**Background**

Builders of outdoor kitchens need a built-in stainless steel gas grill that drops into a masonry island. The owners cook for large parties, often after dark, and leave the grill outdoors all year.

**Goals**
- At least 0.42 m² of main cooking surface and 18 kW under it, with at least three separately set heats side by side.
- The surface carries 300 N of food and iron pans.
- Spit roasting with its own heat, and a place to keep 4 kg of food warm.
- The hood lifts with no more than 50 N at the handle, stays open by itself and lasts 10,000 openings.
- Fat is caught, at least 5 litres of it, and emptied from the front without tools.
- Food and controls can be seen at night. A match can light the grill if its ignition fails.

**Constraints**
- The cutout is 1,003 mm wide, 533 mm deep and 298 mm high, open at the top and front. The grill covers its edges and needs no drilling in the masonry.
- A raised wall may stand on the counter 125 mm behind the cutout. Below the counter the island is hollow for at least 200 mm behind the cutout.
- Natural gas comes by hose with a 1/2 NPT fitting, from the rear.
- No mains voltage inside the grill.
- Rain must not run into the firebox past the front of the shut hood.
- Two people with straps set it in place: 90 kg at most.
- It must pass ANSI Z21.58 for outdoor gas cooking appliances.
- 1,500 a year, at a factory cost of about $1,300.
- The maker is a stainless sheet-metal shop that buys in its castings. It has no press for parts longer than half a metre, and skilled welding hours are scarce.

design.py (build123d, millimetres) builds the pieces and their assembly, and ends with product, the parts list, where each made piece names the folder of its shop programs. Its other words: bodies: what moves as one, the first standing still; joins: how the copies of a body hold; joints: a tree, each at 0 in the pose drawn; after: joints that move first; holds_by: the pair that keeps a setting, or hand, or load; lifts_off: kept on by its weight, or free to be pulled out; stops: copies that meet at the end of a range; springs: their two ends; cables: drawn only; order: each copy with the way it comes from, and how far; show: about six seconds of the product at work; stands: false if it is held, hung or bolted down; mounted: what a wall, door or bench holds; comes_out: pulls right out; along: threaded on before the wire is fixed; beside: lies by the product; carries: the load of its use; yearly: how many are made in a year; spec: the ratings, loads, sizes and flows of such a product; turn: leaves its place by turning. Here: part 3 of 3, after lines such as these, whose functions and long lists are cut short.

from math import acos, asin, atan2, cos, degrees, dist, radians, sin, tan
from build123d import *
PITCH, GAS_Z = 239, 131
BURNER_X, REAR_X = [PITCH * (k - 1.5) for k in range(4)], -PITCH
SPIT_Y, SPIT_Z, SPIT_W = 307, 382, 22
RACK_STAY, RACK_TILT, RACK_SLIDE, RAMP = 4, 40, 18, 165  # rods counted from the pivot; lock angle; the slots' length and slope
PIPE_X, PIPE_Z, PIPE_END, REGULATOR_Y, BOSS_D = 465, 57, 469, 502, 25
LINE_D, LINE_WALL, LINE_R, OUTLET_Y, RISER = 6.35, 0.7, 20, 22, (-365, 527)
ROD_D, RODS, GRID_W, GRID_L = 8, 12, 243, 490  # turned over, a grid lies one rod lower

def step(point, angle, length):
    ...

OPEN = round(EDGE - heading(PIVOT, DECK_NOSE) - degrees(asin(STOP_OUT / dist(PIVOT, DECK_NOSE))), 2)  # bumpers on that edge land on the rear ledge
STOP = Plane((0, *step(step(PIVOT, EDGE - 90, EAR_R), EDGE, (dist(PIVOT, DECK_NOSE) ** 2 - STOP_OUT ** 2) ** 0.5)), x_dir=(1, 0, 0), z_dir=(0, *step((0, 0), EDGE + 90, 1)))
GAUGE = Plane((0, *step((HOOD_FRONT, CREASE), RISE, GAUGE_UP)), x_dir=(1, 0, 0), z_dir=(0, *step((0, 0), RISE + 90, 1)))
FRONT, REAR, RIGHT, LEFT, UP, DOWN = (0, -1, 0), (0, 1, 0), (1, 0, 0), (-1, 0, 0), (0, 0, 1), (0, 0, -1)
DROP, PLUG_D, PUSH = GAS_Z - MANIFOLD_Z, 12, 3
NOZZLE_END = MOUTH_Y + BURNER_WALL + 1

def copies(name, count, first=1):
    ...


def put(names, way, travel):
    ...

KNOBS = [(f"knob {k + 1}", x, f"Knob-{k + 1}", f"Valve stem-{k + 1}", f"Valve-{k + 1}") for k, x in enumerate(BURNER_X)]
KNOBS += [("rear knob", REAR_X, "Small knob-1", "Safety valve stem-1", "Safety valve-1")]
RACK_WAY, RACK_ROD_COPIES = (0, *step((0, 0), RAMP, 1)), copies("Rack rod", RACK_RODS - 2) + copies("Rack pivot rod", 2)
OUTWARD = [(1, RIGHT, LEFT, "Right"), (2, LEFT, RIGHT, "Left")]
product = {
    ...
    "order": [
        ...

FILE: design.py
        {"group": "line", "steps": [{"put": ["Rear gas line-1"]}, {"put": copies("Line clip", 2), "along": "Rear gas line-1"}]}, put("@line", DOWN, 380), put(copies("Clip screw", 2, 3), LEFT, 20),
        put("Regulator stay-1", REAR, 20), put(copies("Regulator screw", 2), REAR, 20), put("Regulator-1", REAR, 40), put("Transformer-1, Harness plug-1", REAR, 80),
        put("Rear cover-1", REAR, 80), *[put(copies("Cover screw", 2, 2 * k - 1), outward, 20) for k, outward, _, _ in OUTWARD],

        {"group": "panel", "steps": [
            {"put": ["Control panel-1"]}, put("Sill-1", UP, 20), put("Right cap-1", RIGHT, 40), put("Left cap-1", LEFT, 40),
            put(copies("Stem grommet", 5), FRONT, 20), put([*copies("Bezel", 4), "Small bezel-1"], FRONT, 40), put(copies("Bezel screw", 10), FRONT, 20),
            put([*copies("Badge", 5), "Name plate-1"], FRONT, 40), *[put(f"Switch-{k}, Switch button-{k}", FRONT, 40) for k in (1, 2)], put(copies("Switch nut", 2), REAR, 60), put(copies("LED", 5), DOWN, 25),
            put("LED shield-1", REAR, 100), put(copies("Shield screw", 3), DOWN, 20)]},
        put("@panel", FRONT, 120), put(copies("Panel screw", 6), REAR, 20), put([knob for _, _, knob, _, _ in KNOBS], FRONT, 40), put(copies("Set screw", 5), DOWN, 35),
        *[s for k in range(1, 5) for s in (
            {"group": f"burner {k}", "steps": [{"put": [f"Burner-{k}"]}, put(f"Burner base-{k}", DOWN, 20), put(f"Air shutter-{k}", FRONT, 20), put(f"Shutter screw-{k}", FRONT, 20)]},
            {"put": [f"@burner {k}"], "path": [[0, 15, 0], *[[-25, 0, 0]] * (k == 4), [0, 0, 195], [0, -100, 0], [0, 0, 250]]})],  # the last slides in under the match tube
        *[{"put": names, "path": [[0, 0, 125], [0, -100, 0], [0, 0, 350]]} for names in (copies("Burner pin", 4), copies("Carry-over", 3), copies("Divider", 3), copies("Vaporizer", 4))],
        *[s for k in range(4) for s in (
            {"group": f"grid {k + 1}", "steps": [{"put": copies("Grid bar", 2, 2 * k + 1)}, put(copies("Grid rod", RODS, RODS * k + 1), UP, 20)]},
            {"put": [f"@grid {k + 1}"], "path": [[0, 4.3, 0], [0, 0, 26], [0, -560, 0]]})],
        {"group": "rack", "steps": [{"put": copies("Rack bar", 3)}, put(RACK_ROD_COPIES, UP, 20)]},
        {"put": ["@rack"], "path": [(0, *step((0, 0), way, far)) for way, far in ((RAMP, RACK_SLIDE), (RAMP - 90, 12.5), (129.5, 68.5), (RAMP, 120))]},
        *[s for k, outward, inward, hand in OUTWARD for s in (
            {"group": f"spring {k}", "steps": [{"put": [f"{hand} spring-1"]}, put(f"Spring post-{k}", inward, 30)]}, put(f"@spring {k}", outward, 50))],
        {"group": "hood", "steps": [
            {"put": ["Hood skin-1"]}, *[put(f"{hand} {name}-1", outward, 30) for _, outward, _, hand in OUTWARD for name in ("end pan", "hood end")],
            {"group": "handle", "steps": [{"put": ["Handle-1"]}, put("Handle bracket-1", RIGHT, 30), put("Handle bracket-2", LEFT, 30)]},
            put("@handle", FRONT, 30), put(copies("Handle screw", 4), REAR, 20), put("Thermometer bezel-1", GAUGE.z_dir, 20),
            put("Thermometer-1, Thermometer dial-1, Thermometer needle-1, Thermometer glass-1", GAUGE.z_dir, 80), put("Thermometer nut-1", -GAUGE.z_dir, 70), put(copies("Bumper", 2), DOWN, 20),
            put(copies("Bumper", 2, 3), -STOP.z_dir, 20)]},
        {"put": ["@hood"], "path": [[0, -30, 1], [0, 0, 300]]}, *[put(f"{name}-{k}", outward, 40) for k, outward, _, _ in OUTWARD for name in ("Pivot bush", "Disc spring", "Pivot bolt", "Post screw")],  # the posts are screwed on with the hood half open and the springs at ease

        *[{"put": [f"Lock nut-{k}"], "path": [[80 * inward[0], 0, 0], [0, -90, 0], [0, 0, 175], [0, 300, 0]]} for k, _, inward, _ in OUTWARD],
        {"group": "tray", "steps": [{"put": ["Tray pan-1"]}, put("Tray front-1", FRONT, 70)]}, put("@tray", FRONT, 560)],

    "show": [
        {"move": {"tray": 280}, "seconds": 0.6}, {"move": {"tray": 0}, "seconds": 0.5},
        {"move": {"hood": OPEN}, "seconds": 1.2}, {"move": {"lamp button": 2, "LED button": 2}, "light": True, "seconds": 0.4},
        *[{"move": {f"rack.{way}": to}, "seconds": seconds} for way, to, seconds in (("slide", RACK_SLIDE, 0.2), ("turn", RACK_TILT, 0.5), ("slide", 0, 0.2))],
        *[{"move": {f"{name}.{way}": to for name, *_ in KNOBS}, "seconds": seconds} for way, to, seconds in (("slide", -PUSH, 0.2), ("turn", 110, 0.8), ("slide", 0, 0.2))],
        {"move": {"hood": 0}, "seconds": 1}, {"move": {"needle": 170}, "seconds": 0.6}],
    "carries": [{"on": copies("Grid rod", 4 * RODS), "newtons": 300}, {"on": RACK_ROD_COPIES, "newtons": 40}],
    "stands": False, "mounted": ["Right side-1", "Left side-1", "Rear wall-1"],  # the ledges only rest on the counter
    "beside": ["Transformer-1", "Harness plug-1"],
    "spec": {
        "size": [1067, None, None], "volts": 12, "watts": 22, "mates": [["Regulator-1", "1/2 NPT"]],
        "hot": {name: 450 for name in copies("Burner", 4) + copies("Burner base", 4)} | {name: 250 for name in [*copies("Burner pin", 4), "Burner rail-1"]} | {"Infrared tile-1": 800, "Infrared burner-1": 300},
        "flows": [{"of": "natural gas", "bar": 0.01, "in": (PIPE_X, REGULATOR_Y + 25, PIPE_Z), "out": out, "open": {f"{name}.turn": 90}, "shut": {f"{name}.turn": 0}, "bore": bore}
                  for name, out, bore in [("knob 4", (BURNER_X[3], NOZZLE_END + 5, GAS_Z), 2), ("rear knob", (RISER[0] + 22, RISER[1], SPIT_Z), 1.4)]]}}  # the other main valves are alike
